**Background**
A maker of moulded pool fittings wants to sell its own robotic cleaner to owners of private pools up to 7 × 15 m. It is to be a corded, jet-driven four-wheel machine that scrubs and filters as it runs back and forth on the floor. One person puts it in, lifts it out and empties it.

**Goals**
- Filter at least 15 m³/h and hold at least 2 litres of debris, emptied from above without tools.
- Scrub with a powered brush rated at 1.5 N m. A jammed brush must not break its drive.
- Avoid retracing one line. The owner sets straight or curved runs by hand.
- Sink upright and stay on its wheels.
- Bear 150 N straight up on the handle, and 250 N at 42° above the horizontal toward the rear when hauled out full of water.

**Constraints**
- 20,000 a year.
- At most 600 long, 520 wide and 360 mm high, in any steering position; at most 8.5 kg dry.
- The poolside supply exists: 30 V DC on two poles, 180 W, polarity reversed by a timer, cut-out above 8 A once the motor has started. Its 15 m floating cable, 7.5 mm thick, ends in a two-pin plug for a keyed 12 mm socket.
- Chlorinated or salt water to 3 m depth, and full sun. Motor and connector to IP68.
- A 12 mm finger probe must not reach the pump's blades through the outlets or the pump's inlets.
- Factory cost at most 150 euros without supply and cable.
- The maker has presses and a toolroom, but cannot build circuit boards or wind motors. Its line works with screwdrivers and simple jigs, without skilled adjustment.

---

Coordinates: x across, nose toward −y, z up from the floor, all in mm.

**What the pool and the owner ask**

1. **Loads.** The haul-out pulls hardest on the handle, 250 N with the hull full of water, but 150 N straight up bends its arms more. Under water the forces are small. The largest internal one comes from a jammed brush, because the gearing multiplies the motor's torque. The supply offers two wires and a reversal, so every function has to follow from the motor's direction.

**One motor for jet, brush and wash**

2. **A single double-shaft motor lies fore and aft at z 134, with a propeller on each end.** Separate motors for pump and brush would each need their own shaft seals and wiring, which would add cost. A vertical motor with one propeller needs about 193 mm, plus 70 for the duct's turn. From the deck at 46 it would reach 309, leave 51 under the height limit for lid and cable entry, and still need a diverter valve. With two propellers, reversal alone changes the outlet: one end blows its flap open while the other sucks its flap shut.

3. **The jets point 42° upward**, so they also press the wheels down. I estimate 18 m³/h through the filter and 4 through vents and gaps. That is 6.1 kg/s through about 2,400 mm² of open grille, so 2.5 m/s and 15 N: 11 N forward and 10 N down. No wheel is driven.

4. **The motor is a bought 30 V, 6 A set**, rated 0.44 N m at 2,900 rpm, in a stainless can between PBT-GF30 end caps. Two 6901 bearings carry the shaft. Each end has two 10 × 22 × 6 lip seals with grease between them. The caps' bearing and seal seats are turned in one chucking after moulding, so they share an axis. Tie bars ground to length set the bearings' end play, so nobody adjusts it.

**A slow brush from a fast shaft**

5. **A worm and a 30-tooth wheel, then 18 to 20 teeth over three idlers**, give 33.3 to 1 and 87 rpm. The idlers carry the drive down from the motor to a brush axis only 28 above the floor. The rated 1.5 N m asks about 1.6 at the pinion after losses. At an assumed worm efficiency of 40 % that is 1.6 / (30 × 0.4) = 0.13 N m at the motor. The wash pump takes 0.03, which leaves 0.28 for propellers and seals.

6. **There is no clutch.** If the brush jams on the run, the motor gives 0.44 × 8 / 6 = 0.59 N m before the supply cuts out. A jam stops the propellers too, so all of it, 0.59 × 30 × 0.4 = 7.1 N m, reaches the pinion, whose teeth should bear only 2.1; the rotor's momentum adds more. The worm then pushes along the shaft with 7.1 / 0.01875 = 379 N, or 576 N if the brush is stuck at the start. A 6901 bears about 365 N along its axis at rest, so it too needs the clutch asked for below, which cuts the push to 171 N. A U of ribs 15 deep under the deck ties the motor mount's feet to the gearbox's and is meant to hold the mesh. The gears are acetal and run in water, all but the brush's own on stainless pins.

7. **Both brushes carry thin TPE fins** that reach 1.5 below the tyres. The front one is turned by the floor. A round belt drives a small wash pump, whose straight vanes pump in either direction, to twelve 2.5 mm jets across the belly.

**Room for two litres beside the motor**

8. **The filter is two wells, one on each side of the motor.** A single basket beneath it would have 53 mm of height and could not be lifted past the can. Each well is about 122 deep with a mean section near 10,300 mm², so about 1.2 litres. Two latches free the lid, and both wells come out by one handle. Rubber flaps over the intakes keep the dirt in when the pump stops.

**Steering without a signal**

9. **The front axle slides 29 mm in slots about 325 apart.** At each reversal the wheels' friction carries it to the trailing end. A hand slider with three settings, 20 apart, puts a stop before one end of the axle. It then skews about 5° on the run back, which gives a radius near 4 m, and runs straight ahead. In the middle setting both runs are straight. A steering motor would need a third wire or a circuit board. When running ahead the tyres reach y −250 and the slider's knob −244, so rubber meets the wall first.

**A flooded hull that sinks the right way up**

10. **Only motor and connector are sealed.** Sealing the whole hull would add long joints and far too much buoyancy. Closed-cell foam sits high in the hull, pods and handle, and should leave about 5.5 N of weight in water. The brush tunnels, motor mount and filter covers are vented so that they trap no air.

11. **The housings part at z 94, just above the axles**, which are laid into open slots from above; the top housing closes them. Outer shells are ASA for the sun. The handle is PP-GF30, a channel open below, on two screws from above and two from below.

**Making 20,000 a year**

- Injection moulding suits the maker and the volume, and makes nearly every shaped plastic piece. It asks for even walls of about 2 to 3 mm, draft, and bosses along the pull. Slides are kept mainly for the wheel wells, cross holes and pulley grooves.
- Axles are sawn from phenolic laminate tube, then drilled and tapped in jigs. Brush cores are sawn from PVC hexagon tube.
- Worm, wash shaft and motor can are turned in stainless steel. The worm wheel is moulded as a blank and hobbed.
- Gaskets, rubber flaps, filter cloths and slot covers are die-cut.
- Bought: motor set, bearings, seals, O-rings, belt, wave springs, socket, plugs, gland and screws. Most screws are 3.5 mm thread-forming, so one driver bit serves them.

**Assembly and service**

1. Screw the rollers to the pan and the pan to the lower housing.
2. Build the gearbox; screw it, the ready-welded wash pump and the motor mount to the deck. Lay in both axles.
3. Close and leak-test the motor before anything is fitted to it. Add worm, rear propeller and pulley, screw it down, pass the belt over, then add the front propeller.
4. Fit steering slider, corner floats and filter bucket.
5. Complete the top housing with its lid. The motor's lead has a loop, so the top can be held above the hull while it is plugged in. Drive four tower screws.
6. Fit brushes from below, then wheels.

Brushes come off from below and wheels from outside, without opening the hull.

**Check against the brief**

- Size: met, within 600 × 520 × 360. 501 × 452 × 322; with the axle forward and skewed, about 535 long and 465 wide.
- Dry mass: met, 7.4 kg of the 8.5 allowed.
- Filtered flow: 18 m³/h estimated; to be tested. About a fifth of the jet's water bypasses the filter.
- Debris: met, about 2.4 litres for the 2 asked, emptied without tools.
- Brush at 1.5 N m: to be tested.
- Jammed brush: missed. If it is already stuck when the motor starts, the cut-out is not yet active, and the motor's peak of 0.9 N m would put 0.9 × 30 × 0.4 = 10.8 N m on teeth that bear about 2.1. A jam on the run would put at least 7.1 on them before the supply cuts out. Both are the price of leaving out a clutch. Before release, worm wheel and pinion must therefore be joined by a slipping clutch that needs no adjustment and lets go between the 1.6 N m the brush asks and twice that, and all the gears must be strengthened to bear this 3.2, because wet friction varies too much to be kept under 2.1. The clutch's grip when wet, worn and slipping for a whole run has to be tested, as the supply may then not cut out, and both changes may widen the gearbox. The model does not yet have the clutch or the stronger gears.
- Runs set by hand: to be tested. The slider needs no tool, but the axle's travel relies on friction. Coverage of 7 × 15 m: to be tested.
- Sinking upright and staying down: to be tested; 5.5 N is a small weight. The spread of masses and foam has to be worked out, and the corner floats cut if too little is left.
- Handle at 150 and 250 N: to be tested, chiefly at its screws.
- Supply and plug: 30 V, reversal and the keyed 12 mm socket are met. The motor's rated 6 A takes all 180 W, though, and it isn't shown that propellers and seals keep to their 0.28 N m; if the current measured in water is higher, the propellers' pitch must be cut.
- IP68 at 3 m: to be tested; every motor is leak-tested.
- Sun and pool water: to be tested. The gears run unsealed, so fine grit will wear them; if that weakens the teeth, the case needs seals at the worm and the brush's hubs. The 301 and 304 springs pit in salt water and must become 316, and the PP of handle and rims and the slider's acetal must be UV-stabilised grades.
- Finger probe: met. Against its 12, the widest gap is 10.6 at the outlet and about 8 at the pump's inlet.
- Volume and the maker's line: met by moulding, screws and jigs, except for the welded wheels, filter cloths and wash pump, which need a welding machine. A subcontractor welds these three, the wash pump with its impeller inside, and the price counts in the factory cost. Series turning, grinding and hobbing also exceed a toolroom and must be bought in, at a price that counts too.
- Cost: not costed; every piece, bought part and outside job has to be priced against the 150 euros. One motor, no circuit board and unsealed gears serve it.
- Also to be tested: the front axle's strength at its two pin holes.

design.py (build123d, millimetres) builds the pieces and their assembly, and ends with product, the parts list, where each made piece names the folder of its shop programs. Its other words: bodies: what moves as one, the first standing still; joins: how the copies of a body hold; joints: a tree, each at 0 in the pose drawn; after: joints that move first; holds_by: the pair that keeps a setting, or hand, or load; couples: gears, screws, belts and cables; followers: pushed along until they touch; rolls: how it runs on the floor; springs: their two ends; cables: drawn only; order: each copy with the way it comes from, and how far; show: about six seconds of the product at work; slack: loose by nature, but captive; along: threaded on before the wire is fixed; in_place: wound, tied or threaded where it sits; limbs: a latch, tab or flap that bends as part of its piece; yearly: how many are made in a year; spec: the ratings, loads, sizes and flows of such a product; turn: leaves its place by turning; drives: what moves each axis. Part 1 of 4:

FILE: design.py
"""Corded, jet-driven four-wheel pool cleaner. x across, the nose toward -y, z up."""

import functools
from itertools import accumulate
from math import acos, atan, atan2, copysign, cos, degrees, dist, hypot, pi, radians, sin, sqrt, tan

from build123d import *


# Mouldings and their thread-forming screws
WALL, THIN, DRAFT, SLIGHT = 3, 2.4, 1, 0.6
BOSS, PILOT, CLEAR = 7, 2.8, 3.9  # for 3.5 screws
BIG_BOSS, BIG_PILOT, BIG_CLEAR = 8.5, 3.35, 4.6  # for 4.2 screws

# Hull; the tail mirrors the nose
HULL, NOSE, SEAM, DECK, BELLY = 164, 241, 94, 43, 19
FLOOR = DECK + WALL
CROWN_STEP = 30
CROWN_Y = (238, 229, 213, 190, 163, 120, 60, 0)
CROWN_Z = (  # one row for each step outward from the middle
    (117, 138, 161, 183, 201, 218, 231, 235),
    (117, 138, 160, 180, 197, 214, 228, 233),
    (116, 137, 156, 173, 187, 204, 221, 226),
    (116, 135, 153, 168, 179, 193, 210, 216),
    (116, 134, 152, 166, 174, 183, 198, 204),
    (116, 134, 152, 165, 172, 178, 189, 193),
    (116, 134, 152, 165, 172, 176, 182, 184),
)
CHIN = ((NOSE, SEAM), (240.2, 70, 70), (235, 51), (234.4, 51), (226, 33, 30), (205, 20, 30), (158, 20), (152, DECK))
NOSE_VENTS = ((75, 158), (82, 161), (149, 166), (156, 166))
TUNNEL_HALF, TUNNEL_TOP = 149, 60
TUNNEL = ((232, 10), (231, 43), (223, TUNNEL_TOP), (163, TUNNEL_TOP), (154.5, DECK), (140, DECK), (140, 10))
TOWERS = [(x, y) for x in (-100, 100) for y in (-125, 125)]
TOWER_D, TOWER_TOP, LOCATING_RIBS, SIDE_RIBS = 17, 168, (-125, 125), (-55, 55)
FLOAT_W, FLOAT_Y, FLOAT_Z, FLOAT_H = 116, (-13, 47), 122, 42  # from the tower; the floats leave about 5.5 N of weight in water, and lie high so that it sinks upright
FLOAT_KEY, FLOAT_KEY_H = 12, 6  # a rib on each tower stops and clocks its float
POD_VENTS, WEEP_HOLES = [(180, 0)], [(156.5, y) for y in (-185, 185)]  # air out, water out
TUNNEL_VENTS = [(60, y) for y in (-193, 193)]  # air out of the tunnels' roofs

# Pods between the wheels, their trims and the pan
POD, POD_END, POD_CROWN, POD_STATIONS = 199, 88, 3, (-130, -65, 0, 65, 130)
CREASE, CREASE_DROP, SHOULDER, SHOULDER_DROP = 168, 6, 189.5, 7
WELL_R, WELL_FLARE = 100, 13
TRIM_POSTS, TRIM_POST_D, TRIM_POST_TOP = [(180, y) for y in (-30, 30)], 15, 165
TRIM_VENTS = [(185, y) for y in (80, 87, 94)]
PAN_END, PAN_R, PAN_DRAFT = 100, 16, 3
PAN_EDGE_SCREWS, PAN_WELL_D = [(-140, -86), (140, -86), *[(x, 86) for x in (-140, -40, 40, 140)]], 8.4  # driven from below
PAN_DRAINS = [(90, y) for y in (-68, 68)]
ROLLER_X, ROLLER_Z, ROLLER_D, ROLLER_W = 165, 23, 32, 9
ROLLER_PLAY, ROLLER_PIN, ROLLER_PIN_L = 0.55, 6, 10
ROLLER_SEAT = ROLLER_X + ROLLER_W / 2 + ROLLER_PLAY + THIN

# Lid and latches
LID_EDGE = ((40, -119, 30), (64, -140, 50), (155, -138, 24), (155, 138, 24), (83, 138, 10), (83, 51, 8))
LID_GAP, LID_T, LID_STEP = 1, 2.95, 0.5
LID_VENTS, LID_TOP_VENT = ((143, 86), (148, 86)), (0, -97)
HATCH_X, HATCH_Y = 145, (-109, 47)
POCKET_X, POCKET_HALF, POCKET_R, POCKET_FLOOR = (40, 139), 38, (10, 24), 183
GRIP_EDGE, GRIP_POSTS, GRIP_POST_D, GRIP_POST_TOP = 98, [(52.5, y) for y in (-22, 22)], 13, 212
LATCH_X, LATCH_TRAVEL, TONGUE_TIP, TONGUE_W, TONGUE_T = (71, 138.9), 12, 148.5, 22, 3
CATCH_Z, RAMP_ANGLE = POCKET_FLOOR + TONGUE_T + 0.4, 50
SPRING_D, SPRING_WIRE, SPRING_COILS, SPRING_FREE, SPRING_Z = 8, 0.7, 9, 40, 191
SPRING_L = LATCH_X[0] - POCKET_X[0]

# Handle and cable entry
ARM_X = (60, 75)
ARM = ((55, 200), (58, 221, 8), (88, 240, 20), (126, 249, 50), (174, 280, 12), (192, 265, 12), (180, 251, 20), (143, 228, 60), (110, 217, 12), (100, 195))
BAR_Y, BAR_W, BAR_Z = 171, 33, (253, 264, 274.5)
HANDLE_X, HANDLE_Y, HANDLE_SEATS, ARM_EDGE = sum(ARM_X) / 2, (69, 101), (222.5, 188), 2
HANDLE_RIB, HANDLE_RIB_DEPTH = 2.2, 15  # under the skin
HANDLE_SCREWS = [[(s * HANDLE_X, y) for s in (-1, 1)] for y in HANDLE_Y]
BAR_SCREWS, GRIP_RIBS, GRIP_PITCH = [(x, BAR_Y) for x in (-36, 36)], 13, 8.5
POST_Y, POST_W, POST_R, POST_TOP = 79, 44, 11, 238
LOCK_D, LOCK_H, LOCK_SLOTS, LOCK_FLAT = 45, 25, (-7, 0, 7), 17.5
LOCK_THREAD, SOCKET_FLAT, SOCKET_L, SOCKET_TOP, PLUG_TOP, NUT_H, RELIEF_THREAD = 20, 9.3, 20, 12, 14.6, 3.5, 8  # M20 x 1.5
SOCKET_BORE, SOCKET_KEY, PLUG_GROOVE_D, PLUG_GROOVE_AT, PLUG_WASHER_T = 12, 6, 9.6, (8, 10), 3  # O-ring and washer are squeezed 20 %
RELIEF_H, RELIEF_D, RELIEF_PITCH, RELIEF_TURNS = 59, 24, 9, 5

# Outlets
MOUTH_Y, MOUTH_Z, JET_ANGLE = 205, 187, 42
MOUTH_R, DUCT_R, DUCT_BORE = 40.5, 37, 34.8
BEZEL = ((0, MOUTH_R, MOUTH_R), (15, 53, 55.5), (30, 63, 69.5), (45, 71, 82), (56, 75.5, 90))  # depth, half width, half length
REAR_BEZEL = ((10, MOUTH_R, MOUTH_R), (13.5, 49, 44.8), (19.5, 55.5, 47.2), (30, 59.5, 48.6), (45, 61, 50))  # flatter, under the handle
REAR_SINK = REAR_BEZEL[0][0]
BEZEL_TIP = (15, 60.5, 63.4)  # middle, half width and half length of the edge where it runs out on the crown
NOZZLE_SINK, FLAP_SINK, FLAP_HINGE, FLAP_R, FLAP_T, FLAP_PIN, FLAP_OPEN = 2.8, 4.2, 24, 33.8, 2, 2.6, 85
GRILLE_BARS, GRILLE_PITCH, GRILLE_T, GRILLE_DEPTH = 5, 10.4, 1.7, 7  # behind the flap; no finger passes
GASKET_T, GASKET_GAP, GASKET_BORE, GASKET_W, GASKET_LONGER = 4, 2.7, 68, 5, 5  # between shroud and nozzle
BEZEL_SCREWS, BEZEL_SCREW_SINK, NOZZLE_HOLE_Y = [(x, 0) for x in (-45.5, 45.5)], 27, 191.5

# Wheels and axles
AXLE_Y, AXLE_Z = 164, 86
AXLE_D, AXLE_BORE, FRONT_AXLE, REAR_AXLE = 12.7, 6.96, 427, 410.4
TYRE_R, TYRE_W, RIM_R, RING_R, RING_TOP = AXLE_Z, 41, 78.5, 76, 43.5
LUGS, LUG_OUT, TREAD_DEPTH, TREAD_W = 10, 10, 4.5, 30
TYRE_STRETCH, BEAD_H, BEAD_AT = 0.005, 0.8, 2.5  # on its rim the tread grows by 0.4; the rim's bead
CAP_R, CAP_CROWN, SLOTS, SLOT_R, SLOT_L, SLOT_W = 72.4, 48.5, 4, 51.5, 42, 10
HUB_L, HUB_PLAY, WEB_Z, DISC_R, DISC_RIBS = 38.7, 0.5, (31.5, 34), 75.5, 8
SLOT_LIP, HOOK_W, HOOK_CATCH, HOOK_PLAY = 39.5, 10, 41.3, 0.2
PLUG_THREAD, PLUG_L, PLUG_TAP, WASHER_T = 8, 20, 22, 1.6  # M8 in the axles' ends
BUSH_D, BUSH_BORE, BUSH_L, BUSH_FLANGE, SLEEVE_D = 16, 13, 6.5, 1.5, 15.8
FRONT_TRACK, REAR_TRACK = FRONT_AXLE / 2 - HUB_L, REAR_AXLE / 2 - HUB_L - HUB_PLAY
WHEELS = ((-1, -1, -2, 6), (1, -1, 3, 11), (-1, 1, -8, 38), (1, 1, 0, 8))  # side, end, turn of the tyre, turn of the slots

# Steering
RECESS_W, RECESS_H, RECESS_FLOOR, WINDOW_W, WINDOW_H = 126, 50, 230, 100, 26
SLIDER_FACE, SLIDER_TRAVEL, KNOB_H = 228.2, 20, 16
TRAIL, SKEW = 29, 5
SLOT_COVER_D, SLOT_COVER_BORE, SLOT_COVER_T, DRAG_GAP = 78, 16, 1, 1.5
COLLAR_X, COLLAR_D, COLLAR_RIM, COLLAR_HUB, COLLAR_L, ROLL_D = 157.5, 44, 4.5, 17.5, 13, 15.5
COLLAR_PIN, PIN_D, PIN_SEAT, SPACER_L = -8.5, 4, 5, 4
SPACER_X = FRONT_TRACK - DRAG_GAP - SPACER_L
SLOT_COVER_X = SPACER_X - SLOT_COVER_T - 0.1
EAR_Y, EAR_H, PEG_W, PEG_L, SLIDER_PLAY = (231.6, 234), 34, 7, 7, 0.4
RIBBON_Z, RIBBON_T, RIBBON_POSTS, NECK_D = 95, 3, [(x, -211) for x in (-90, 90)], 6.2
RIBBON_REAR, RIBBON_RIB_DEPTH, FORK_W, PRONG_TOP = -202, 8, 14, 2 * AXLE_Z - RIBBON_Z  # the lower prong lies as far under the axle as the arm over it
DETENT_Y, DETENT_W, DETENT_T, NOTCH_Y, NOTCH_W, NOTCH_DEPTH = -211.5, 10, 2.9, -210, 10.8, 1.2
NECK_TOP, SETTINGS = RIBBON_Z + RIBBON_T + 0.7, (-SLIDER_TRAVEL, 0, SLIDER_TRAVEL)

# Motor and pump, along the motor's axis from its middle
MOTOR_Z, SHAFT_D, SHAFT_FLAT, FLAT_START, SHAFT_END = 134, 8, 3, 66.5, 130
BEARING_BORE, BEARING_D, BEARING_W, BEARING_AT = 12, 24, 6, 42  # 6901
TRACK_D, TRACK_END, SEAL_D, SEAL_W, SEALS_AT = 10, 63.5, 22, 6, (49, 55)  # two 10 x 22 x 6 lip seals at each end, with grease between them
CAN_D, CAN_WALL, CAN_END, CAN_LEAD_IN, YOKE_WALL, YOKE_END, KEY_W, KEY_END = 70, 2, 49.4, (0.5, 1.5), 4, 40, 5, 43
CAP_FACE, CAP_BACK, CAP_END, PORT_TOP = 49.6, 53, 63, 58
SPIGOT_D, SPIGOT_AT, GROOVE_D, GROOVE_AT, SEAT_D, SEAT_FLOOR = 65.8, 41, 63.6, (45, 47), 23.98, 48.15  # the O-ring is squeezed 20 %
TIE_X, TIE_W, TIE_HOLE, TIE_WASHER, TIE_SCREW_Y, GLAND_UP, GLAND_THREAD, GLAND_AT = 45, 8, 4.2, 0.8, 15, 24, 12, 59.25
SHROUD_AT, PROPELLER_AT, PROPELLER_R = 108, 114, 33
LEG_ROWS, LEG_AT, LEG_BOSS = (-18, 14), 62, 8  # the rows are uneven, so that a shroud fits only with its mitre up
LEGS = [(x, y) for x in (-TIE_X, TIE_X) for y in LEG_ROWS]
GUARD_RINGS, GUARD_SPOKES, GUARD_T, GUARD_DEPTH, HOOD_R, HOOD_AT = (20, 27.5), 6, 1.5, 3.5, 13.6, 77
MITRE_AT = MOUTH_Y - (MOUTH_Z - MOTOR_Z) / tan(radians(JET_ANGLE))
MOTOR_SCREWS = [(x, y) for x in (-TIE_X, TIE_X) for y in (-TIE_SCREW_Y, TIE_SCREW_Y)]
MOUNT_X, MOUNT_Y, MOUNT_FEET = 52, 24.5, [(x, y) for x in (-42, 42) for y in (-30, 30)]
DECK_RIB, DECK_RIB_DEPTH = 2.2, 15  # under the deck, from the mount's feet to the gearbox's: they keep the worm in mesh
MOUNT_PEGS, MOUNT_VENTS, PEG_D = [(-33, -30), (33, 30)], [(x, y) for x in (-41, 41) for y in (-7, 7)], 3.7

# Wash pump, with its sizes along the axis counted forward
WASH_Z, WASH_R, WASH_AT, WASH_NOSE, WASH_SHAFT, WASH_STUB, VANES = 72, 21, (39, 56), 64.8, 6, 5, 6
WASH_BUSH_D, WASH_BUSH_L, WASH_BUSH_FLANGE, WASH_SEAT = 10, 12, 1.5, 9.9
BELT_AT, BELT_D, MOTOR_PULLEY, WASH_PULLEY, PULLEY_W = 71, 3, 26, 30, 9
WASH_SHAFT_AT = (45, BELT_AT - PULLEY_W / 2, BELT_AT + PULLEY_W / 2)
WASH_FEET, WASH_PEGS = ([(s * x, -61) for s in (-1, 1)] for x in (25, 16))
SPRAY_Y, SPRAY_HALF, SPRAY_W, SPRAY_JETS, JET_D = -47, 140, 13, 12, 2.5
SPRAY_SCREWS = [(x, SPRAY_Y + y) for x in (-53, 53) for y in (-13, 13)]  # they hold the jets' channel shut against the deck

# Brushes and gearbox
BRUSH_Y, BRUSH_Z, FIN_R, FINS, FIN_TURN = 193, 28, 29.9, 10, 2  # the fins reach 1.5 past the fitted tyres, and one row always touches the floor
RINGS, RING_PITCH, FIN_GAPS, FIN_HUB = 11, 25.6, (3.6, 6), 19  # gaps between neighbours at root and tip
BRUSH_HALF = RINGS * RING_PITCH / 2
CORE_AF, CORE_BORE, JOURNAL_D, BRUSH_HUB, GEAR_SEAT = 13, 8, 8, 19.4, 19.6
BUSHING_AT, BUSHING_SCREW, BUSHING_SPAN = 142.6, 1.4, 21
CUP_HALF, CUP_DEPTH, CUP_SCREWS = 21.5, 19.6, [(-10.8, BRUSH_Y + y) for y in (-25.5, 25.5)]
WORM_Y, WORM_MODULE, WORM_D, WORM_L, WHEEL_TEETH = 83, 1.25, 17.5, 18, 30
WORM_HUB, WORM_HUB_D, WORM_NECK, WORM_NECK_D = 8, 17, 6, 14
PINION_AF, BACKLASH, MESH_PLAY = 11, 0.14, 0.3  # play is added where two gears run in different pieces
MODULE, PINION_TEETH, IDLER_TEETH, BRUSH_TEETH, IDLER_ANGLES = 1.5, 18, 26, 20, (-70, -15)
WHEEL_X, SPUR_X, BRUSH_GEAR_X, CASE_X, GEAR_PIN, PIN_END = (-3, 3), (3.5, 10.5), (2.5, 9.5), (-4, 11), 5, 12.8
CASE_FRONT, CASE_FOOT_END, CASE_REAR, CASE_TAIL, CASE_TOP = 59.5, 104, BRUSH_Y + CUP_HALF, 224, 122.5
LUG_Z, LUG_H = TUNNEL_TOP + WALL, 13  # the case's tail stands on the tunnel's roof, where the cup's screws hold it
CASE = ((CASE_FRONT, FLOOR), (CASE_FOOT_END, FLOOR), (113, 41), (165, BRUSH_Z), (CASE_REAR, BRUSH_Z), (CASE_REAR, LUG_Z), (CASE_TAIL, LUG_Z), (CASE_TAIL, 78, 4),
        (160, 78), (140, 94.7, 8), (107.5, 94.7), (107.5, CASE_TOP), (66, CASE_TOP), (CASE_FRONT, 112))
CASE_SCREWS, CASE_FEET = [(68, 55), (117, 89.2), (200, 68)], [(x, y) for x in (-13, 20) for y in (74, 92)]
CASE_PEGS = [(x, WORM_Y) for x, _ in CASE_FEET[::2]]

# Filter and ports
WELL_X, WELL_Y, WELL_CORNER, BUCKET_TOP, BUCKET_TAPER, BUCKET_WALL = (54, 140), (-105, 43), 14, 173, 3, 2
CLOTH_T, CLOTH_H, CLOTH_DROP, CLOTH_LAP = 1, 114, 8, 5
BUCKET_FOOT, SPOUT_TOP, SPOUT_GASKET_T = FLOOR + 2.7, FLOOR + 7, 4  # the bucket stands on foam, which the lid squeezes by a third
WELL_RIM, COVER_Z, COVER_GASKET_T, CLIPS, CLIP_DROP, CLIP_W = 1.6, BUCKET_TOP + 2, 3, (-38, 38), 8, 8
CARRY_Y, CARRY_TOP, CARRY_HALF, TIE_Y = (-43, -19), 204, 35, (19, 29)
PORT_W, PORT_L, PORT_SCREWS, PORT_FLAP, PORT_FLAP_T, PORT_FLAP_R = 56, 30, [(x, 23) for x in (-20, 20)], ((-33, 33), (-21, 28)), 1.5, 5
INTAKE_X, INTAKE_Y, INTAKE_TOP, DRAIN_Y = sum(WELL_X) / 2, -6, 62, -125

ADD, CUT, KEEP = Mode.ADD, Mode.SUBTRACT, Mode.INTERSECT
SIDES, FAR, CENTRE = (-1, 1), 400, [(0, 0)]
ON_BASE = (Align.CENTER, Align.CENTER, Align.MIN)
FRONT = Plane.XZ  # z toward the nose, y up
JET = Plane((0, -MOUTH_Y, MOUTH_Z), (1, 0, 0), (0, -cos(radians(JET_ANGLE)), sin(radians(JET_ANGLE))))
MOTOR = Plane((0, 0, MOTOR_Z), FRONT.x_dir, FRONT.z_dir)
WASH = Plane((0, 0, WASH_Z), FRONT.x_dir, FRONT.z_dir)


# Features that many pieces share

def lean(height, angle=DRAFT):
    return height * tan(radians(angle))


def polar(r, angle, about=(0, 0)):
    return about[0] + r * cos(radians(angle)), about[1] + r * sin(radians(angle))


def bearing(a, b):
    return degrees(atan2(b[1] - a[1], b[0] - a[0]))


def span(width, middle=0):
    return middle - width / 2, middle + width / 2


def mirrored(places):
    return [(s * x, y) for s in SIDES for x, y in places]


def shifted(places, x, y):
    return [(x + u, y + v) for u, v in places]


def both_sides(half):
    """The corners of an outline and of their mirror image in x."""
    return [*half, *[(-c[0], *c[1:]) for c in reversed(half)]]


def left_and_right(shape):
    return [shape, shape.mirror(Plane.YZ)]


def fore_and_aft(shape):
    return [shape, shape.mirror(Plane.XZ)]


def outline(corners, grow=0):
    """A polygon as a sketch; a third number rounds that corner."""
    with BuildSketch() as s:
        Polygon(*[c[:2] for c in corners], align=None)
        for c in corners:
            if len(c) > 2:
                fillet(s.vertices().sort_by_distance((*c[:2], 0))[0], c[2])
        if grow:
            offset(amount=grow, kind=Kind.INTERSECTION)
    return s.sketch


def oblong(xs, ys, r=0, grow=0):
    (x0, x1), (y0, y1) = sorted(xs), sorted(ys)
    corners = ((x0 - grow, y0 - grow), (x1 + grow, y0 - grow), (x1 + grow, y1 + grow), (x0 - grow, y1 + grow))
    return outline([(*c, r + grow) if r else c for c in corners])


def hexagon(af):
    with BuildSketch() as s:
        RegularPolygon(af / 2, 6, major_radius=False)
    return s.sketch


def with_flat(d, flat, grow=0.0):
    """A round with a flat that faces +y."""
    with BuildSketch() as s:
        Circle(d / 2 + grow)
        add(oblong(span(FAR), (flat + grow, FAR)), mode=CUT)
    return s.sketch


def slots(places, length, width, turn=0):
    with BuildSketch() as s, Locations(*places):
        SlotOverall(length, width, rotation=turn)
    return s.sketch


def rise(sketch, start, end, draft=0, plane=Plane.XY, mode=ADD):
    """Extrudes a sketch along the plane's z from start to end, narrowing by draft."""
    faces = [plane.offset(start) * f for f in sketch.faces()]
    extrude([f if end > start else -f for f in faces], abs(end - start), taper=draft, mode=mode)


def block(xs, ys, zs, draft=0, r=0, plane=Plane.XY, mode=ADD, grow=0):
    rise(oblong(xs, ys, r, grow), *zs, draft, plane, mode)


def pegs(places, d, start, end, draft=0, plane=Plane.XY, mode=ADD):
    """Round bosses or holes along the plane's z, d across at start, narrowing by draft."""
    way, length = plane.z_dir * (1 if end > start else -1), abs(end - start)
    with Locations(*[Plane(plane.from_local_coords((*p, start)), plane.x_dir, way) for p in places]):
        if draft:
            Cone(d / 2, d / 2 - lean(length, draft), length, align=ON_BASE, mode=mode)
        else:
            Cylinder(d / 2, length, align=ON_BASE, mode=mode)


def turned(profile, plane=Plane.XY, mode=ADD):
    """Revolves corners (radius, height) about the plane's z."""
    revolve(Plane(plane.origin, plane.x_dir, -plane.y_dir) * outline(profile), Axis(plane.origin, plane.z_dir), mode=mode)


def around(shape, count, start=0):
    return [Rot(0, 0, start + k * 360 / count) * shape for k in range(count)]


# The skin, from which housings, lid, trims and bezels are cut

@functools.cache
def crown(inset=0.0):
    """The arched top from nose to tail, lofted across; inset gives a face that far under it."""
    rows = [*CROWN_Z[:0:-1], *CROWN_Z]
    arches = []
    for row in rows:
        half = [(NOSE + 0.2, SEAM - 16), (NOSE, SEAM), *zip(CROWN_Y, row)]
        arches.append([(-y, z) for y, z in half] + half[-2::-1])
    steps = [0, *accumulate(dist(a, b) for a, b in zip(arches[2], arches[2][1:]))]
    sections = []
    for i, arch in enumerate(arches):
        left, right = max(i - 1, 0), min(i + 1, len(rows) - 1)
        curve, points = Edge.make_spline([(0, *p) for p in arch], parameters=steps), []
        for k, (y, z) in enumerate(arch):
            along = curve.tangent_at(Vector(0, y, z))
            normal = Vector(0, -along.Z, along.Y)
            slope = normal.Z * (arches[right][k][1] - arches[left][k][1]) / ((right - left) * CROWN_STEP)
            points.append(Vector((i - len(CROWN_Z) + 1) * CROWN_STEP, y, z) - normal * inset * hypot(1, slope))
        sections.append(Wire([Edge.make_spline(points, parameters=steps), Edge.make_line(points[-1], points[0])]))
    return Solid.make_loft(sections)


@functools.cache
def between_walls(inset, way):
    """The room between the hull's side walls, which lean in above (way 1) or below (way -1) the seam."""
    with BuildPart() as p:
        rise(outline(both_sides([(HULL - inset, SEAM), (HULL - inset - lean(200, SLIGHT), SEAM + way * 200)])), -FAR, FAR, plane=FRONT)
    return p.part


@functools.cache
def wheel_wells(inset=0.0):
    """The flared rooms of the two right wheels."""
    flare = lambda x: (WELL_R + inset + lean(x - HULL, WELL_FLARE), x)
    with BuildPart() as p:
        turned([(0, HULL - 10), flare(HULL - 10), flare(POD + 60), (0, POD + 60)], Plane((0, AXLE_Y, AXLE_Z), (0, 1, 0), (1, 0, 0)))
    return fore_and_aft(p.part)


def pod_side(y, z, inset):
    """Half the width over the pods. Their wall is thickest at the seam, as it is drafted both ways."""
    height = abs(z - SEAM)
    return POD - POD_CROWN * (y / POD_END) ** 2 - lean(height, SLIGHT) - inset * (1.6 - height / 120)


@functools.cache
def shoulder(inset=0.0):
    """The right pod above the seam, rounding in to the crown."""
    sections, inner, foot = [], HULL - 8, SEAM - 1
    for y in POD_STATIONS:
        fall = (y / POD_END) ** 2
        bend = CREASE - CREASE_DROP * fall
        a, b, c = (pod_side(y, SEAM, inset), y, foot), (pod_side(y, bend, inset), y, bend), (inner, y, SHOULDER + 1 - SHOULDER_DROP * fall - inset)
        sections.append(Wire([Edge.make_line(a, b), Edge.make_spline([b, c], [(-0.25, 0, 1), (-1, 0, 0.2)]), Edge.make_line(c, (inner, y, foot)), Edge.make_line((inner, y, foot), a)]))
    return Solid.make_loft(sections)


@functools.cache
def belly(inset=0.0):
    """Both pods below the seam, rounding under to the pan's floor."""
    sections, r, top, low = [], PAN_R - inset, SEAM + 1, BELLY + inset - 0.5
    for y in POD_STATIONS:
        side = pod_side(y, low + r, inset)
        half = [(pod_side(y, SEAM, inset), top), (side, low + r), polar(r, -45, (side - r, low + r)), (side - r, low)]
        a, b, c, d, e, f, g, h = [(x, y, z) for x, z in both_sides(half)]
        sections.append(Wire([Edge.make_line(a, b), Edge.make_three_point_arc(b, c, d), Edge.make_line(d, e),
                Edge.make_three_point_arc(e, f, g), Edge.make_line(g, h), Edge.make_line(h, a)]))
    return Solid.make_loft(sections)


@functools.cache
def trim_zone(lift=0.0):
    """All that lies above the arched lower edge of the right shoulder trim."""
    edge = lambda y: (y, CREASE - 2 + lift - CREASE_DROP * (y / POD_END) ** 2)
    with BuildPart() as p:
        with BuildSketch(Plane.YZ.offset(HULL - 30)):
            with BuildLine():
                ThreePointArc(edge(-150), edge(0), edge(150))
                Polyline(edge(150), (150, 220), (-150, 220), edge(-150))
            make_face()
        extrude(amount=100)
    return p.part


@functools.cache
def lid_prism(grow):
    with BuildPart() as p:
        rise(outline(both_sides(LID_EDGE), grow + 0.6), 245, 155, SLIGHT)
    return p.part


def nose_recess(grow, start, end, draft=0, mode=ADD):
    block(span(RECESS_W), span(RECESS_H, SEAM), (start, end), draft, RECESS_H / 2 - 2, FRONT, mode, grow)


def nozzle_hole():
    """Where the nozzle and the bezel's two bosses pass the nose"""
    with BuildPart() as p:
        for z, grow in ((130, 0), (220, lean(90, SLIGHT))):
            with BuildSketch(Plane.XY.offset(z)), Locations((0, -NOZZLE_HOLE_Y)):
                Ellipse(DUCT_R + 1.4 + grow, 32 + grow)
        loft()
        block(span(2 * BEZEL_SCREWS[1][0] + BOSS + 2), span(15, 0.8 - NOZZLE_HOLE_Y), (200, 150), SLIGHT, 3)
    return p.part


def cable_post(inset, mode=ADD):
    block(span(POST_W), span(POST_W, POST_Y), (205, POST_TOP - inset), DRAFT, POST_R, mode=mode, grow=-inset)


def make_top_housing():
    handle_front, handle_rear = HANDLE_SCREWS
    with BuildPart() as float_room:  # open at the top, under the trim
        add([shoulder(THIN), trim_zone()])
        block((0, FAR), span(FAR), (0, SEAM + WALL), mode=CUT)
        add([*wheel_wells(WALL), between_walls(0, 1)], mode=CUT)
        pegs(TRIM_POSTS, TRIM_POST_D, SEAM, TRIM_POST_TOP, DRAFT, mode=CUT)
    with BuildPart() as pod:
        add(shoulder())
        block((0, FAR), span(FAR), (0, SEAM), mode=CUT)
        add([*wheel_wells(), between_walls(1, 1)], mode=CUT)
        add(float_room.part, mode=CUT)
        pegs(TRIM_POSTS, TRIM_POST_D - 4.2, SEAM, TRIM_POST_TOP - THIN, SLIGHT, mode=CUT)
        pegs(TRIM_POSTS, CLEAR, SEAM, TRIM_POST_TOP, mode=CUT)
        pegs(POD_VENTS, 4, SEAM, SEAM + WALL, mode=CUT)
    with BuildPart() as ledge:
        add(lid_prism(WALL))
        add(crown(2 * WALL), mode=CUT)
    with BuildPart() as recess:
        add(lid_prism(0))
        add(crown(WALL), mode=CUT)
    with BuildPart() as step:  # the fine line round the lid
        add(lid_prism(WALL))
        add(crown(LID_STEP), mode=CUT)
    with BuildPart() as ribs:  # they tie the handle's bosses to each other and to the rear towers
        for a, b in (handle_rear, *[((x, HATCH_Y[1] + 2), (x, y + 45)) for x, y in handle_rear], *zip(handle_rear, TOWERS[1::2])):
            rise(Pos(*a) * Rot(0, 0, bearing(a, b)) * oblong((0, dist(a, b)), span(HANDLE_RIB)), 226, 166, SLIGHT)
        add(crown(WALL + HANDLE_RIB_DEPTH), mode=CUT)
    with BuildPart() as bosses:
        pegs(TOWERS, BIG_BOSS, TOWER_TOP, 195, -SLIGHT)
        pegs(handle_front, BIG_BOSS, 200, 220, -SLIGHT)
        pegs(handle_rear, BIG_BOSS + 0.5, HANDLE_SEATS[1], 220, -SLIGHT)
        add(ribs.part)
        pegs(handle_rear, BIG_BOSS + 0.2, HANDLE_SEATS[1], TOWER_TOP, -DRAFT, mode=CUT)
        for s in SIDES:  # catches for the latches
            block((s * (HATCH_X - 2), s * (HATCH_X + 5)), span(TONGUE_W + 8), (193, CATCH_Z), DRAFT)
    with BuildPart() as room:
        add(crown(WALL))
        add(between_walls(WALL, 1), mode=KEEP)
        add(ledge.part, mode=CUT)
        cable_post(THIN)
        add(bosses.part, mode=CUT)
    with BuildPart() as holes:
        rise(slots(mirrored([(x, -y) for x, y in NOSE_VENTS]), 13, 2.6, 90), 150, 220)
        foot = (HATCH_X - 0.6, CATCH_Z + 0.6)  # ramps that push the latches in as the lid goes down
        rise(outline(both_sides([foot, polar(8, RAMP_ANGLE, foot)])), *span(TONGUE_W + 3), plane=FRONT)
        block(span(2 * HATCH_X), HATCH_Y, (240, 160), SLIGHT, WELL_CORNER)
        nose_recess(0.2, NOSE - 20, NOSE + 5)
        add(fore_and_aft(nozzle_hole()))
        pegs(TOWERS, BIG_PILOT, TOWER_TOP - 1, TOWER_TOP + 14.5, SLIGHT)
        pegs(handle_front, BIG_PILOT, HANDLE_SEATS[0], 202.5, SLIGHT)
        pegs(handle_rear, BIG_CLEAR + 0.5, HANDLE_SEATS[1], 212, SLIGHT)
        rise(Pos(0, POST_Y) * with_flat(LOCK_THREAD, SOCKET_FLAT, 0.2), POST_TOP - 4, POST_TOP + 1)
    with BuildPart() as p:
        add(crown())
        add(between_walls(0, 1), mode=KEEP)
        cable_post(0)
        pegs(handle_front, BIG_BOSS + 0.5, 212, HANDLE_SEATS[0] - WALL, SLIGHT)
        add([room.part, recess.part], mode=CUT)
        add(step.part, mode=CUT)
        add(holes.part, mode=CUT)
        add(left_and_right(pod.part))
    return p.part


def make_shoulder_trim():
    with BuildPart() as room:
        add(shoulder(THIN))
        pegs(TRIM_POSTS, BOSS, TRIM_POST_TOP, SHOULDER, -SLIGHT, mode=CUT)
    with BuildPart() as p:
        add(shoulder())
        add(room.part, mode=CUT)
        add(trim_zone(0.1), mode=KEEP)
        add([*wheel_wells(WALL + 0.3), between_walls(-0.3, 1)], mode=CUT)
        pegs(TRIM_POSTS, BOSS, TRIM_POST_TOP, TRIM_POST_TOP + 3, -SLIGHT)
        pegs(TRIM_POSTS, PILOT, TRIM_POST_TOP, TRIM_POST_TOP + 14, SLIGHT, mode=CUT)
        for s in SIDES:
            rise(slots([(x, s * y) for x, y in TRIM_VENTS], 13, 2.6, -s * 15), 160, 200, mode=CUT)
        rise(slots([(HULL + 5, 0)], 48, 2.6, 90), 160, 200, mode=CUT)
    return p.part


def make_side_float():
    top, base = TRIM_POST_TOP - 4, SEAM + WALL
    with BuildPart() as p:
        rise(outline(both_sides([(52, base), (57, 120), (66, 141), (79, 158), (79.2, top)])), HULL, POD, plane=Plane.YZ)
        block((HULL + 0.2, POD - 5.8), span(FAR), (top, base), SLIGHT, mode=KEEP)
        pegs(TRIM_POSTS, TRIM_POST_D - 0.4, base, top, DRAFT, mode=CUT)
        pegs(POD_VENTS, 7, base, top, DRAFT, mode=CUT)
    return p.part


def make_corner_float():
    with BuildPart() as p:
        block(span(FLOAT_W), FLOAT_Y, (0, FLOAT_H), DRAFT, 6)
        pegs(CENTRE, TOWER_D - 2 * lean(FLOAT_Z - FLOOR, SLIGHT) - 0.4, 0, FLOAT_H, SLIGHT, mode=CUT)
        block(span(2.4), (0, FLOAT_KEY + 0.5), (0, FLOAT_KEY_H), DRAFT, mode=CUT)
    return p.part


def pocket(grow, start, end, mode=ADD):
    """The right latch pocket's outline, drafted from its floor."""
    grow += lean(start - POCKET_FLOOR, SLIGHT)
    (x0, x1), (r0, r1), half = POCKET_X, POCKET_R, POCKET_HALF
    rise(outline([(x0, -half, r0), (x1, -half, r1), (x1, half, r1), (x0, half, r0)], grow), start, end, SLIGHT, mode=mode)


def tongue_slot(mode=ADD):
    block((POCKET_X[1] - 1, POCKET_X[1] + 5), span(TONGUE_W + 0.8), (POCKET_FLOOR - 5, POCKET_FLOOR + TONGUE_T + 0.2), SLIGHT, mode=mode)


def make_lid():
    with BuildPart() as tub:
        pocket(THIN, 240, POCKET_FLOOR - THIN)
    with BuildPart() as hollow:
        pocket(0, 240, POCKET_FLOOR)
        pegs(GRIP_POSTS, GRIP_POST_D, POCKET_FLOOR, GRIP_POST_TOP, SLIGHT, mode=CUT)
        pegs(GRIP_POSTS, GRIP_POST_D - 4, POCKET_FLOOR - 5, GRIP_POST_TOP - THIN, SLIGHT)
        pegs(GRIP_POSTS, CLEAR, POCKET_FLOOR, GRIP_POST_TOP + 1)
        tongue_slot()
    with BuildPart() as room:
        add(crown(LID_T))
        add(left_and_right(tub.part), mode=CUT)
    with BuildPart() as p:
        add(crown())
        add(lid_prism(-LID_GAP), mode=KEEP)
        add(room.part, mode=CUT)
        add(left_and_right(hollow.part), mode=CUT)
        rise(slots(mirrored([(x, s * y) for x, y in LID_VENTS for s in SIDES]), 14, 2.4, 90) + slots([LID_TOP_VENT], 12, 2.4), 160, 240, mode=CUT)
    return p.part


def make_grip_cover():
    fin_x, fin_y, root = (POCKET_X[0] + 2.5, LATCH_X[0] - LATCH_TRAVEL), SPRING_D / 2 + 2, 235
    with BuildPart() as room:
        add(crown(THIN))
        pegs(GRIP_POSTS, BOSS, GRIP_POST_TOP, root, -SLIGHT, mode=CUT)
        for s in SIDES:  # fins that guide the spring and keep the latch down
            block(fin_x, span(2.4, s * fin_y), (root, POCKET_FLOOR + TONGUE_T + 0.3), SLIGHT, mode=CUT)
    with BuildPart() as p:
        pocket(-0.6, 240, POCKET_FLOOR)
        block((GRIP_EDGE, FAR), span(FAR), (0, FAR), mode=CUT)
        add(crown(), mode=KEEP)
        add(room.part, mode=CUT)
        pegs(GRIP_POSTS, PILOT, GRIP_POST_TOP, GRIP_POST_TOP + 13, SLIGHT, mode=CUT)
    return p.part


def latch_tray(inset):
    (x0, x1), half, r = LATCH_X, POCKET_HALF - 0.3, POCKET_R[1]
    return outline([(x0, -half, 4), (x1, -half, r), (x1, half, r), (x0, half, 4)], -inset)


def latch_peg(start, end, draft):
    pegs([(0, SPRING_Z)], SPRING_D - 2 * SPRING_WIRE - 0.8, start, end, draft, Plane.YZ)


def make_latch():
    """A finger pocket that slides inward and draws its tongue from under the housing's ledge."""
    (x0, x1), top = LATCH_X, POCKET_FLOOR + TONGUE_T
    with BuildPart() as p:
        rise(latch_tray(0), POCKET_FLOOR, 230, SLIGHT)
        rise(latch_tray(2), 230, POCKET_FLOOR + 2, SLIGHT, mode=CUT)
        add(crown(THIN + 0.4), mode=KEEP)
        rise(outline([(x1 - 2, POCKET_FLOOR), (TONGUE_TIP - 2.1, POCKET_FLOOR), (TONGUE_TIP, top - 0.5), (TONGUE_TIP, top), (x1 - 2, top)]), *span(TONGUE_W), plane=FRONT)
        block((POCKET_X[0] + LATCH_TRAVEL + 0.5, x0 + 1), span(TONGUE_W), (POCKET_FLOOR, top), DRAFT)
        latch_peg(x0 + 1.5, x0 - 3, 6)
    return p.part


def make_latch_spring():
    with BuildPart() as p:
        pegs(CENTRE, SPRING_D, 0, SPRING_L)
        pegs(CENTRE, SPRING_D - 2 * SPRING_WIRE, 0, SPRING_L, mode=CUT)
    return p.part


def chin(inset):
    """The lower housing's side outline, nose to tail; the step in its chin is on the outside only."""
    return outline(both_sides([(NOSE, SEAM + 10), *[c for k, c in enumerate(CHIN) if k != 2 or not inset]]), -inset)


def tunnels(grow, mode=ADD):
    """The two brush tunnels, open below."""
    with BuildPart() as p:
        rise(outline(TUNNEL, grow), *span(2 * HULL), plane=Plane.YZ)
        rise(outline(both_sides([(TUNNEL_HALF + grow + lean(TUNNEL_TOP), 0), (TUNNEL_HALF + grow - lean(20), TUNNEL_TOP + 20)])), -FAR, FAR, plane=FRONT, mode=KEEP)
    add(fore_and_aft(p.part), mode=mode)


BUSHINGS = [(s, BUSHING_AT, end * BRUSH_Y) for end in SIDES for s in SIDES]  # side, inner face, y
BUSHING_SCREWS = [(s * (x + BUSHING_SCREW), y + d * BUSHING_SPAN) for s, x, y in BUSHINGS for d in SIDES]
PAN_SCREWS = [*PAN_EDGE_SCREWS, *SPRAY_SCREWS]
DRAIN_SCREWS = [(x, DRAIN_Y - y) for x, y in PORT_SCREWS]
INTAKES = mirrored([(INTAKE_X, INTAKE_Y)])
DECK_BOSSES = [*MOUNT_FEET, *WASH_FEET, *CASE_FEET]


def deck_ribs():
    """A U through the bosses of mount and gearbox. It is open in front, so it holds no air"""
    (x, front), rear = MOUNT_FEET[2], CASE_FEET[0][1]
    with BuildSketch() as s:
        add(oblong(span(2 * x), (front, rear), grow=DECK_RIB / 2))
        add(oblong(span(2 * x), (-FAR, rear), grow=-DECK_RIB / 2), mode=CUT)
    return s.sketch


def make_lower_housing(drilled=True):
    ear_x, half = RECESS_W / 2 + 3, SLEEVE_D / 2 + 0.1
    with BuildPart() as pod_room:
        add(belly(THIN))
        block((0, FAR), span(FAR), (0, SEAM - WALL), mode=KEEP)
        add([*wheel_wells(WALL), between_walls(0, -1)], mode=CUT)
    with BuildPart() as pod:
        add(belly())
        block((0, FAR), span(FAR), (DECK, SEAM), mode=KEEP)
        add([*wheel_wells(), between_walls(1, -1)], mode=CUT)
        add(pod_room.part, mode=CUT)
        pegs(POD_VENTS, 4, SEAM, SEAM - WALL, mode=CUT)
    with BuildPart() as ribs:
        for s in SIDES:  # grooves for the ears of the slider's surround
            block((s * ear_x, s * (ear_x + 11)), (0.1 - EAR_Y[0] - 0.5, 3 - EAR_Y[0]), (DECK, SEAM), SLIGHT)
            block((s * (ear_x + 8), s * (ear_x + 11)), (-NOSE, 1 - EAR_Y[0]), (DECK, SEAM), SLIGHT)
            block((s * ear_x, s * (ear_x + 2.6)), (-NOSE, 0.4 - EAR_Y[1]), (DECK, SEAM), SLIGHT)
            block((s * ear_x, s * (ear_x + 2.6)), (-NOSE, 1 - EAR_Y[0]), (DECK, SEAM - EAR_H / 2 - 0.2), SLIGHT)
            for x in LOCATING_RIBS:
                block(span(2.8, x), (s * NOSE, s * (NOSE - 9)), (DECK, SEAM), SLIGHT)
            for y in SIDE_RIBS:
                block((s * HULL, s * (HULL - 9)), span(2.8, y), (DECK, SEAM), SLIGHT)
    with BuildPart() as room:
        rise(chin(WALL), -HULL, HULL, plane=Plane.YZ)
        add(between_walls(WALL, -1), mode=KEEP)
        tunnels(WALL, CUT)
        add(ribs.part, mode=CUT)
    with BuildPart() as p:
        rise(chin(0), -HULL - 1, HULL + 1, plane=Plane.YZ)
        add(between_walls(0, -1), mode=KEEP)
        tunnels(0, CUT)
        add(room.part, mode=CUT)
        add(left_and_right(pod.part))
        nose_recess(0.2, NOSE - 12, NOSE + 5, mode=CUT)
        for wall, places, plane in ((NOSE, LOCATING_RIBS, Plane.YZ), (HULL, SIDE_RIBS, FRONT)):  # the ribs' tips lead the top housing on
            tip = [(wall - WALL - 0.2, SEAM), (wall - WALL - 1.4, SEAM + 3), (wall - 8, SEAM + 3), (wall - 8.2, SEAM)]
            for at in places:
                for s in SIDES:
                    rise(outline([(s * u, z) for u, z in tip]), *span(1.6, at), plane=plane)
        for y, length, r in ((-AXLE_Y - TRAIL / 2, TRAIL + ROLL_D, 1.5), (AXLE_Y, SLEEVE_D, half - 0.3)):  # the front axle's slots and the rear axle's seats
            y0, y1 = span(length + 0.2, y)
            rise(outline([(y0 - 0.2, SEAM + 1), (y0, AXLE_Z - half, r), (y1, AXLE_Z - half, r), (y1 + 0.2, SEAM + 1)]), -HULL - 1, HULL + 1, plane=Plane.YZ, mode=CUT)
        pegs(TOWERS, TOWER_D, FLOOR, TOWER_TOP, SLIGHT)
        for x, y in TOWERS:
            block(span(3.2, x), (y, y + copysign(FLOAT_KEY + 1, y)), (FLOOR, FLOAT_Z + FLOAT_KEY_H), SLIGHT)
        pegs(TOWERS, TOWER_D - 4.6, DECK, TOWER_TOP - WALL, SLIGHT, mode=CUT)
        pegs(TOWERS, BIG_CLEAR, DECK, TOWER_TOP, mode=CUT)
        pegs(RIBBON_POSTS, 14, TUNNEL_TOP + WALL, RIBBON_Z, 2 * DRAFT)
        pegs(RIBBON_POSTS, NECK_D, RIBBON_Z, NECK_TOP)
        pegs(RIBBON_POSTS, 9, TUNNEL_TOP, RIBBON_Z - 13, 2 * DRAFT, mode=CUT)
        pegs(RIBBON_POSTS, PILOT, NECK_TOP, RIBBON_Z - 11, SLIGHT, mode=CUT)
        block(span(DETENT_W), (DETENT_Y, DETENT_Y + DETENT_T), (TUNNEL_TOP + WALL, RIBBON_Z + RIBBON_T), SLIGHT, 1.2)  # the detent: a blade whose tip drops into the ribbon's notches
        pegs(mirrored(TUNNEL_VENTS), 4, TUNNEL_TOP, TUNNEL_TOP + WALL, mode=CUT)
        pegs(BUSHING_SCREWS, BOSS, TUNNEL_TOP + WALL, TUNNEL_TOP + 14, SLIGHT)
        pegs(BUSHING_SCREWS, PILOT, TUNNEL_TOP, TUNNEL_TOP + 12, SLIGHT, mode=CUT)
        pegs(CUP_SCREWS, BOSS, LUG_Z, LUG_Z + lean(CASE_X[1] - CUP_SCREWS[0][0] - 2, SLIGHT))  # pads under the gearbox's lugs
        pegs(CUP_SCREWS, BIG_CLEAR, TUNNEL_TOP, LUG_Z + 1, mode=CUT)
        rise(deck_ribs(), DECK, DECK - DECK_RIB_DEPTH, SLIGHT)
        pegs(DECK_BOSSES, BOSS, DECK, DECK - 10, SLIGHT)
        for foot in CASE_FEET:  # pads make up for the draft under the feet of gearbox and wash pump
            pegs([foot], BOSS, FLOOR, FLOOR + lean(abs(foot[0] - CASE_X[1]) - 2, SLIGHT))
        pegs(WASH_FEET, BOSS, FLOOR, FLOOR + lean(-WASH_FEET[0][1] - WASH_AT[0] - 2, SLIGHT))
        pegs(DECK_BOSSES, PILOT, FLOOR + 0.3, DECK - 8.5, SLIGHT, mode=CUT)
        locating = [*MOUNT_PEGS, *WASH_PEGS, *CASE_PEGS]
        pegs(locating, PEG_D, FLOOR, FLOOR + WALL)
        pegs(locating, PEG_D, FLOOR + WALL, FLOOR + WALL + 1.5, 20)
        pegs(mirrored(WEEP_HOLES), 3, BELLY, BELLY + 8, mode=CUT)
        pegs(PAN_SCREWS, BOSS + 0.2, FLOOR, FLOOR + 10, SLIGHT)
        pegs(PAN_SCREWS, PILOT, DECK, FLOOR + 8, SLIGHT, mode=CUT)
        pegs(DRAIN_SCREWS, CLEAR, DECK, FLOOR, mode=CUT)
        for x, y in INTAKES:
            block(span(PORT_W, x), span(PORT_L, y), (DECK, FLOOR), r=4, mode=CUT, grow=2.3)
        block(span(PORT_W), span(PORT_L, DRAIN_Y), (DECK, FLOOR), r=4, mode=CUT)
        if drilled:
            pegs([(0, SPRAY_Y)], SPRAY_W - 2, DECK, FLOOR, mode=CUT)
        block((CASE_X[0] - THIN, CASE_X[1] + WALL), (CASE_FOOT_END + 0.5, CASE_REAR), (TUNNEL_TOP + 4, DECK - 1), SLIGHT, mode=CUT, grow=0.4)
    return p.part


def pan_body(inset):
    plan = both_sides([(HULL - 3, -PAN_END, 12), (HULL - 3, -74.5), (POD + 6, -63.5), (POD + 6, 63.5), (HULL - 3, 74.5), (HULL - 3, PAN_END, 12)])
    with BuildPart() as p:
        rise(outline(plan, -inset), DECK, BELLY + inset, PAN_DRAFT)
        add(belly(inset), mode=KEEP)
    return p.part


def roller_bay(grow, top, mode=ADD):
    """The roller's pocket and the groove that leads to its screw, both open below."""
    with BuildPart() as p:
        block(span(ROLLER_W + 2 * ROLLER_PLAY, ROLLER_X), span(ROLLER_D + 3), (BELLY - 1, top), SLIGHT, grow=grow)
        half, crest = 4 + grow, ROLLER_Z + 4 + grow
        rise(outline(both_sides([(half + 0.2, BELLY - 1), (half, crest, half - 0.3)])), ROLLER_SEAT - 1.5 * grow, POD + 2, plane=Plane.YZ)
    add(left_and_right(p.part), mode=mode)


def roller_holes(end, mode=ADD):
    """The right roller's screw holes."""
    pegs([(0, ROLLER_Z)], PILOT + 0.1, ROLLER_X, ROLLER_X - 17, SLIGHT, Plane.YZ, mode)
    pegs([(0, ROLLER_Z)], CLEAR, ROLLER_X, end, plane=Plane.YZ, mode=mode)


def intake_funnel(grow, top, mode=ADD):
    throat, flare = BELLY + 15, 9
    for x, y in INTAKES:
        port = lambda z, more: Plane.XY.offset(z) * oblong(span(PORT_W, x), span(PORT_L, y), 4, more + grow)
        loft([port(BELLY - 1, flare + grow / 4), port(throat, 0), port(top, -lean(top - throat))], ruled=True, mode=mode)


def make_bottom_pan():
    with BuildPart() as holes:
        roller_holes(ROLLER_SEAT + 1)
    with BuildPart() as roller_boss:
        rise(outline(both_sides([(BOSS / 2 + 0.2, BELLY), (BOSS / 2, ROLLER_Z + BOSS / 2, 3.2)])), ROLLER_X - 19, ROLLER_X - 6, plane=Plane.YZ)
    with BuildPart() as room:
        add(pan_body(THIN))
        roller_bay(THIN, DECK - 0.3, CUT)
        add(left_and_right(roller_boss.part), mode=CUT)
    with BuildPart() as p:
        add(pan_body(0))
        add(room.part, mode=CUT)
        intake_funnel(2, SPOUT_TOP)
        block(span(2 * FAR), span(FAR), (0, BELLY), mode=CUT)
        intake_funnel(0, SPOUT_TOP, CUT)
        block(span(2 * SPRAY_HALF), span(SPRAY_W, SPRAY_Y), (BELLY + THIN, DECK), SLIGHT, 4, grow=2)
        block(span(2 * SPRAY_HALF), span(SPRAY_W, SPRAY_Y), (DECK, BELLY + THIN), SLIGHT, 4, mode=CUT)
        pegs([((k + 0.5) * 2 * SPRAY_HALF / SPRAY_JETS - SPRAY_HALF, SPRAY_Y) for k in range(SPRAY_JETS)], JET_D, BELLY, BELLY + THIN, mode=CUT)
        pegs(mirrored(PAN_DRAINS), 5, BELLY, BELLY + THIN, mode=CUT)
        pegs(PAN_SCREWS, PAN_WELL_D + 4, BELLY + THIN, DECK, DRAFT)
        pegs(PAN_SCREWS, PAN_WELL_D, BELLY, DECK - WALL, DRAFT, mode=CUT)
        pegs(PAN_SCREWS, CLEAR, BELLY, DECK, mode=CUT)
        roller_bay(0, DECK - 0.3 - THIN, CUT)
        add(left_and_right(holes.part), mode=CUT)
    return p.part


def make_roller():
    r, w = ROLLER_D / 2, ROLLER_W / 2
    half = [(ROLLER_PIN / 2 + 0.15, w), (5.2, w), (5.4, 1.2), (r - 3, 1.2), (r - 2.8, w), (r - 0.2, w, 1.5)]
    with BuildPart() as p:
        turned([*half, (r, 0), *[(c[0], -c[1], *c[2:]) for c in reversed(half)]])
    return p.part


def leaning_slab(x0, x1, draft0, draft1, mode):
    """Keeps or adds what lies between two faces of the right arm, which lean in by their drafts."""
    low, high = 190, 290
    rise(outline([(x0, low), (x1, low), (x1 - lean(high - low, draft1), high), (x0 - lean(high - low, draft0), high)]), -FAR, FAR, plane=FRONT, mode=mode)


def foot_pocket(grow, floor, mouth, mode=ADD):
    """Round the right arm's front screw"""
    block(span(10, HANDLE_X), (HANDLE_Y[0] - 7, HANDLE_Y[0] + 4.8), (floor, mouth), -SLIGHT, 3.5, mode=mode, grow=grow)

def make_handle():
    """Two arms and a bar, each a channel that is open below."""
    (x0, x1), (low, mid, top), (y0, y1) = ARM_X, BAR_Z, span(BAR_W, BAR_Y)
    front, rear = (pair[1:] for pair in HANDLE_SCREWS)
    with BuildPart() as channel:
        rise(outline([(75.4, 190), (75.9, 229), (89, 237.4, 17), (127, 246.5, 52), (174, 276.8, 9), (185.5, 267), (186.5, 190)]), x0, x1, plane=Plane.YZ)
        leaning_slab(x0 + 2, x1 - 2.2, -SLIGHT, SLIGHT, KEEP)
        pegs(rear, BIG_BOSS, 200, 250, -SLIGHT, mode=CUT)
        block((x0, x1), span(4.5, HANDLE_Y[1]), (250, 200), SLIGHT, mode=CUT)
    with BuildPart() as arm:
        rise(outline(ARM), x0 - 2, x1 + 2, plane=Plane.YZ)
        leaning_slab(x0 + 0.5, x1 + 0.5, SLIGHT, SLIGHT, KEEP)
        fillet([e for e in arm.faces().sort_by(Axis.X)[-1].edges() if e.center().Z > ARM[0][1]], ARM_EDGE)
        add([channel.part, crown()], mode=CUT)
        foot_pocket(0, HANDLE_SEATS[0], 240, CUT)
        foot_pocket(0, HANDLE_SEATS[0] - WALL, 210, CUT)
        pegs(front, BIG_CLEAR, 200, 230, mode=CUT)
        pegs(rear, BIG_PILOT + 0.1, 204, 237, SLIGHT, mode=CUT)
    with BuildPart() as bar_room:
        rise(outline([(y0 + 3.8, low), (y1 - 3.8, low), (y1 - 4, top - 2.8, 7), (y0 + 4, top - 2.8, 7)]), -x0, x0, plane=Plane.YZ)
        block(span(2 * x0 - 3), span(FAR, BAR_Y), (low, top), DRAFT, mode=KEEP)
        pegs(BAR_SCREWS, BOSS, low, top, -SLIGHT, mode=CUT)
    with BuildPart() as p:
        rise(outline([(y0 + 1.5, low), (y1 - 1.5, low), (y1, mid), (y1 - 1.5, top, 9), (y0 + 1.5, top, 9), (y0, mid)]), -x0 - 1, x0 + 1, plane=Plane.YZ)
        add(bar_room.part, mode=CUT)
        pegs(BAR_SCREWS, PILOT, low, top - 3, SLIGHT, mode=CUT)
        add(left_and_right(arm.part))
    return p.part


def make_handle_float():
    half, top = BAR_W / 2 - 4.2, BAR_Z[2] - BAR_Z[0] - 3.2
    with BuildPart() as p:
        rise(outline(both_sides([(half, 0), (half - 0.3, top, 7)])), -FAR, FAR, plane=Plane.YZ)
        block(span(2 * ARM_X[0] - 4), span(BAR_W), (0, top), DRAFT, mode=KEEP)
        pegs(shifted(BAR_SCREWS, 0, -BAR_Y), BOSS - 0.4, 0, top, -SLIGHT, mode=CUT)
    return p.part


def make_handle_grip():
    """Ribbed side up; it closes the bar from below."""
    xs, ys, screws = span(2 * ARM_X[0] - 2), span(BAR_W - 3), shifted(BAR_SCREWS, 0, -BAR_Y)
    with BuildPart() as p:
        with BuildSketch(Plane.XY.offset(THIN)):
            with GridLocations(GRIP_PITCH, 0, GRIP_RIBS, 1):
                Rectangle(2.8, 2 * BAR_W, rotation=25)
            add(oblong(xs, ys, grow=-0.2), mode=KEEP)
            with Locations(*screws):
                Circle(4.5, mode=CUT)
        extrude(amount=2.9)
        block(xs, ys, (0, THIN), DRAFT)
        pegs(screws, CLEAR, 0, THIN, mode=CUT)
    return p.part


def lock_dome(inset):
    r, top = LOCK_D / 2 - 0.8 - inset, LOCK_H - inset
    with BuildPart() as p:
        with BuildSketch(Plane.XZ):
            with BuildLine():
                Polyline((r, 5), (r + 0.2, 0), (0, 0), (0, top), (12.5 - inset / 2, top))
                RadiusArc((12.5 - inset / 2, top), (r, 5), 28 - inset)
            make_face()
        revolve(axis=Axis.Z)
        for s in SIDES:  # flats for finger and thumb
            block((s * (LOCK_FLAT - inset - 0.4), s * LOCK_D), span(2 * LOCK_D), (LOCK_H, 5.5 - inset), DRAFT, mode=CUT)
    return p.part


def lock_slots(mode=ADD):
    for x in LOCK_SLOTS:
        for s in SIDES:
            block(span(3.4, x), (s * 13.5, s * LOCK_D), (LOCK_H, 9), DRAFT, mode=mode)


def make_connector_lock(tapped=True):
    """It screws on the socket's barrel; the bend guard in its top holds the cable's plug down through a rubber washer."""
    boss = NUT_H + 0.5
    with BuildPart() as room:
        add(lock_dome(THIN))
        pegs(CENTRE, LOCK_THREAD + 5, boss, LOCK_H, -SLIGHT, mode=CUT)
    with BuildPart() as p:
        add(lock_dome(0))
        pegs(CENTRE, LOCK_D, 0, 3, DRAFT)
        add(room.part, mode=CUT)
        pegs(CENTRE, LOCK_THREAD if tapped else LOCK_THREAD - 1.6, boss, LOCK_H, 0 if tapped else SLIGHT, mode=CUT)
        lock_slots(CUT)
    return p.part


@functools.cache
def bezel_cone(rows, inset):
    """A bezel's flare, in the jet's frame."""
    turn = 90 if rows[-1][2] > rows[-1][1] else 0
    with BuildPart() as p:
        for depth, *halves in rows:
            with BuildSketch(Plane.XY.offset(-depth)):
                Ellipse(max(halves) - inset + 0.01, min(halves) - inset, rotation=turn)
        loft()
    return p.part


def bezel(rows):
    top = -rows[0][0]
    seat = top - NOZZLE_SINK
    with BuildPart() as room:
        add(bezel_cone(rows, 1.3 * THIN))
        pegs(CENTRE, 4 * MOUTH_R, top, seat, mode=CUT)
        pegs(BEZEL_SCREWS, BOSS, -BEZEL_SCREW_SINK, top, -SLIGHT, mode=CUT)
    with BuildPart() as mouth:
        turned([(0, top), (DUCT_R, top), (FLAP_R + 1.8, seat), (0, seat)])
        block(span(FAR), (FLAP_HINGE + 2.2, FAR), (top - 1.2, seat), mode=CUT)
    with BuildPart() as p:
        add(bezel_cone(rows, 0))
        fillet(p.faces().sort_by(Axis.Z)[-1].edges(), 2)
        add(room.part, mode=CUT)
        add(JET.location.inverse() * crown(), mode=CUT)
        pegs(BEZEL_SCREWS, BOSS - 0.2, -BEZEL_SCREW_SINK, -14.5, -SLIGHT)
        pegs(BEZEL_SCREWS, PILOT, -BEZEL_SCREW_SINK, top / 3 - 12, SLIGHT, mode=CUT)
        add(mouth.part, mode=CUT)
    return p.part


def make_front_bezel():
    with BuildPart() as p:
        add(bezel(BEZEL))
        with BuildSketch(), Locations((0, BEZEL_TIP[0])):
            Ellipse(*BEZEL_TIP[:0:-1], rotation=90)
            Rectangle(FAR, FAR, align=(Align.CENTER, Align.MAX))
        extrude(amount=-FAR, mode=KEEP)
    return p.part


def make_rear_bezel():
    with BuildPart() as p:
        add(bezel(REAR_BEZEL))
    return p.part


def mitre(at, way):
    """The plane in which shroud and nozzle meet, across the axis of either; its z points out of the piece."""
    half = radians(JET_ANGLE / 2)
    return Plane((0, 0, at), (1, 0, 0), (0, sin(half), way * cos(half)))


NOZZLE_L = (MOUTH_Z - MOTOR_Z) / sin(radians(JET_ANGLE))
FLAP_SEAT = FLAP_SINK + FLAP_T / 2


def nozzle(sink):
    ear, end, reach, top, seat = -BEZEL_SCREW_SINK, -NOZZLE_L - 20, BEZEL_SCREWS[1][0] + 11, -sink - NOZZLE_SINK, -sink - FLAP_SEAT
    with BuildPart() as pads:  # they bear on the inside of the nose
        for s in SIDES:
            block(span(2.4, s * (reach - 1.4)), span(9), (ear, 0), SLIGHT)
        add(JET.location.inverse() * crown(WALL), mode=KEEP)
    with BuildPart() as grille:
        for k in range(GRILLE_BARS):
            block(span(GRILLE_T, (k - GRILLE_BARS // 2) * GRILLE_PITCH), span(2 * DUCT_R), (seat - 0.2, seat - GRILLE_DEPTH), DRAFT)
        pegs(CENTRE, 2 * DUCT_BORE, 0, ear, mode=KEEP)
    with BuildPart() as p:
        turned([(0, top), (DUCT_R - 0.3, top), (DUCT_R, ear), (DUCT_R - 0.75, end), (0, end)])
        block(span(2 * reach), span(13), (ear, ear - WALL), DRAFT, 1.5)
        add(pads.part)
        turned([(0, seat - 2), (DUCT_BORE - 1.3, seat - 2), (DUCT_BORE - 0.3, end), (0, end)], mode=CUT)
        pegs(CENTRE, 2 * FLAP_R + 1.4, 0, seat, mode=CUT)
        with BuildSketch(Plane.XY):
            Circle(FLAP_R - 1.6)
            add(oblong(span(FAR), (FLAP_HINGE - 4, FAR)), mode=CUT)
        extrude(amount=seat - 3, mode=CUT)
        add(grille.part)
        block(span(FAR), span(FLAP_PIN + 0.4, FLAP_HINGE), (0, -sink - FLAP_SINK - FLAP_PIN / 2 - 0.1), mode=CUT)
        pegs(BEZEL_SCREWS, CLEAR, ear, ear - WALL, mode=CUT)
        split(bisect_by=mitre(-NOZZLE_L, -1).offset(-GASKET_GAP), keep=Keep.BOTTOM)
    return p.part


def make_front_nozzle():
    with BuildPart() as p:
        add(nozzle(0))
    return p.part


def make_rear_nozzle():
    with BuildPart() as p:
        add(nozzle(REAR_SINK))
    return p.part


def make_duct_gasket():
    """Self-adhesive closed-cell foam on the shroud's mitre; the nozzle squeezes it by a third"""
    with BuildPart() as p:
        r = GASKET_BORE / 2 + GASKET_W
        block(span(2 * r), span(2 * r + GASKET_LONGER), (0, GASKET_T), r=r - 1)
        rise(slots(CENTRE, GASKET_BORE + GASKET_LONGER, GASKET_BORE, 90), 0, GASKET_T, mode=CUT)
    return p.part
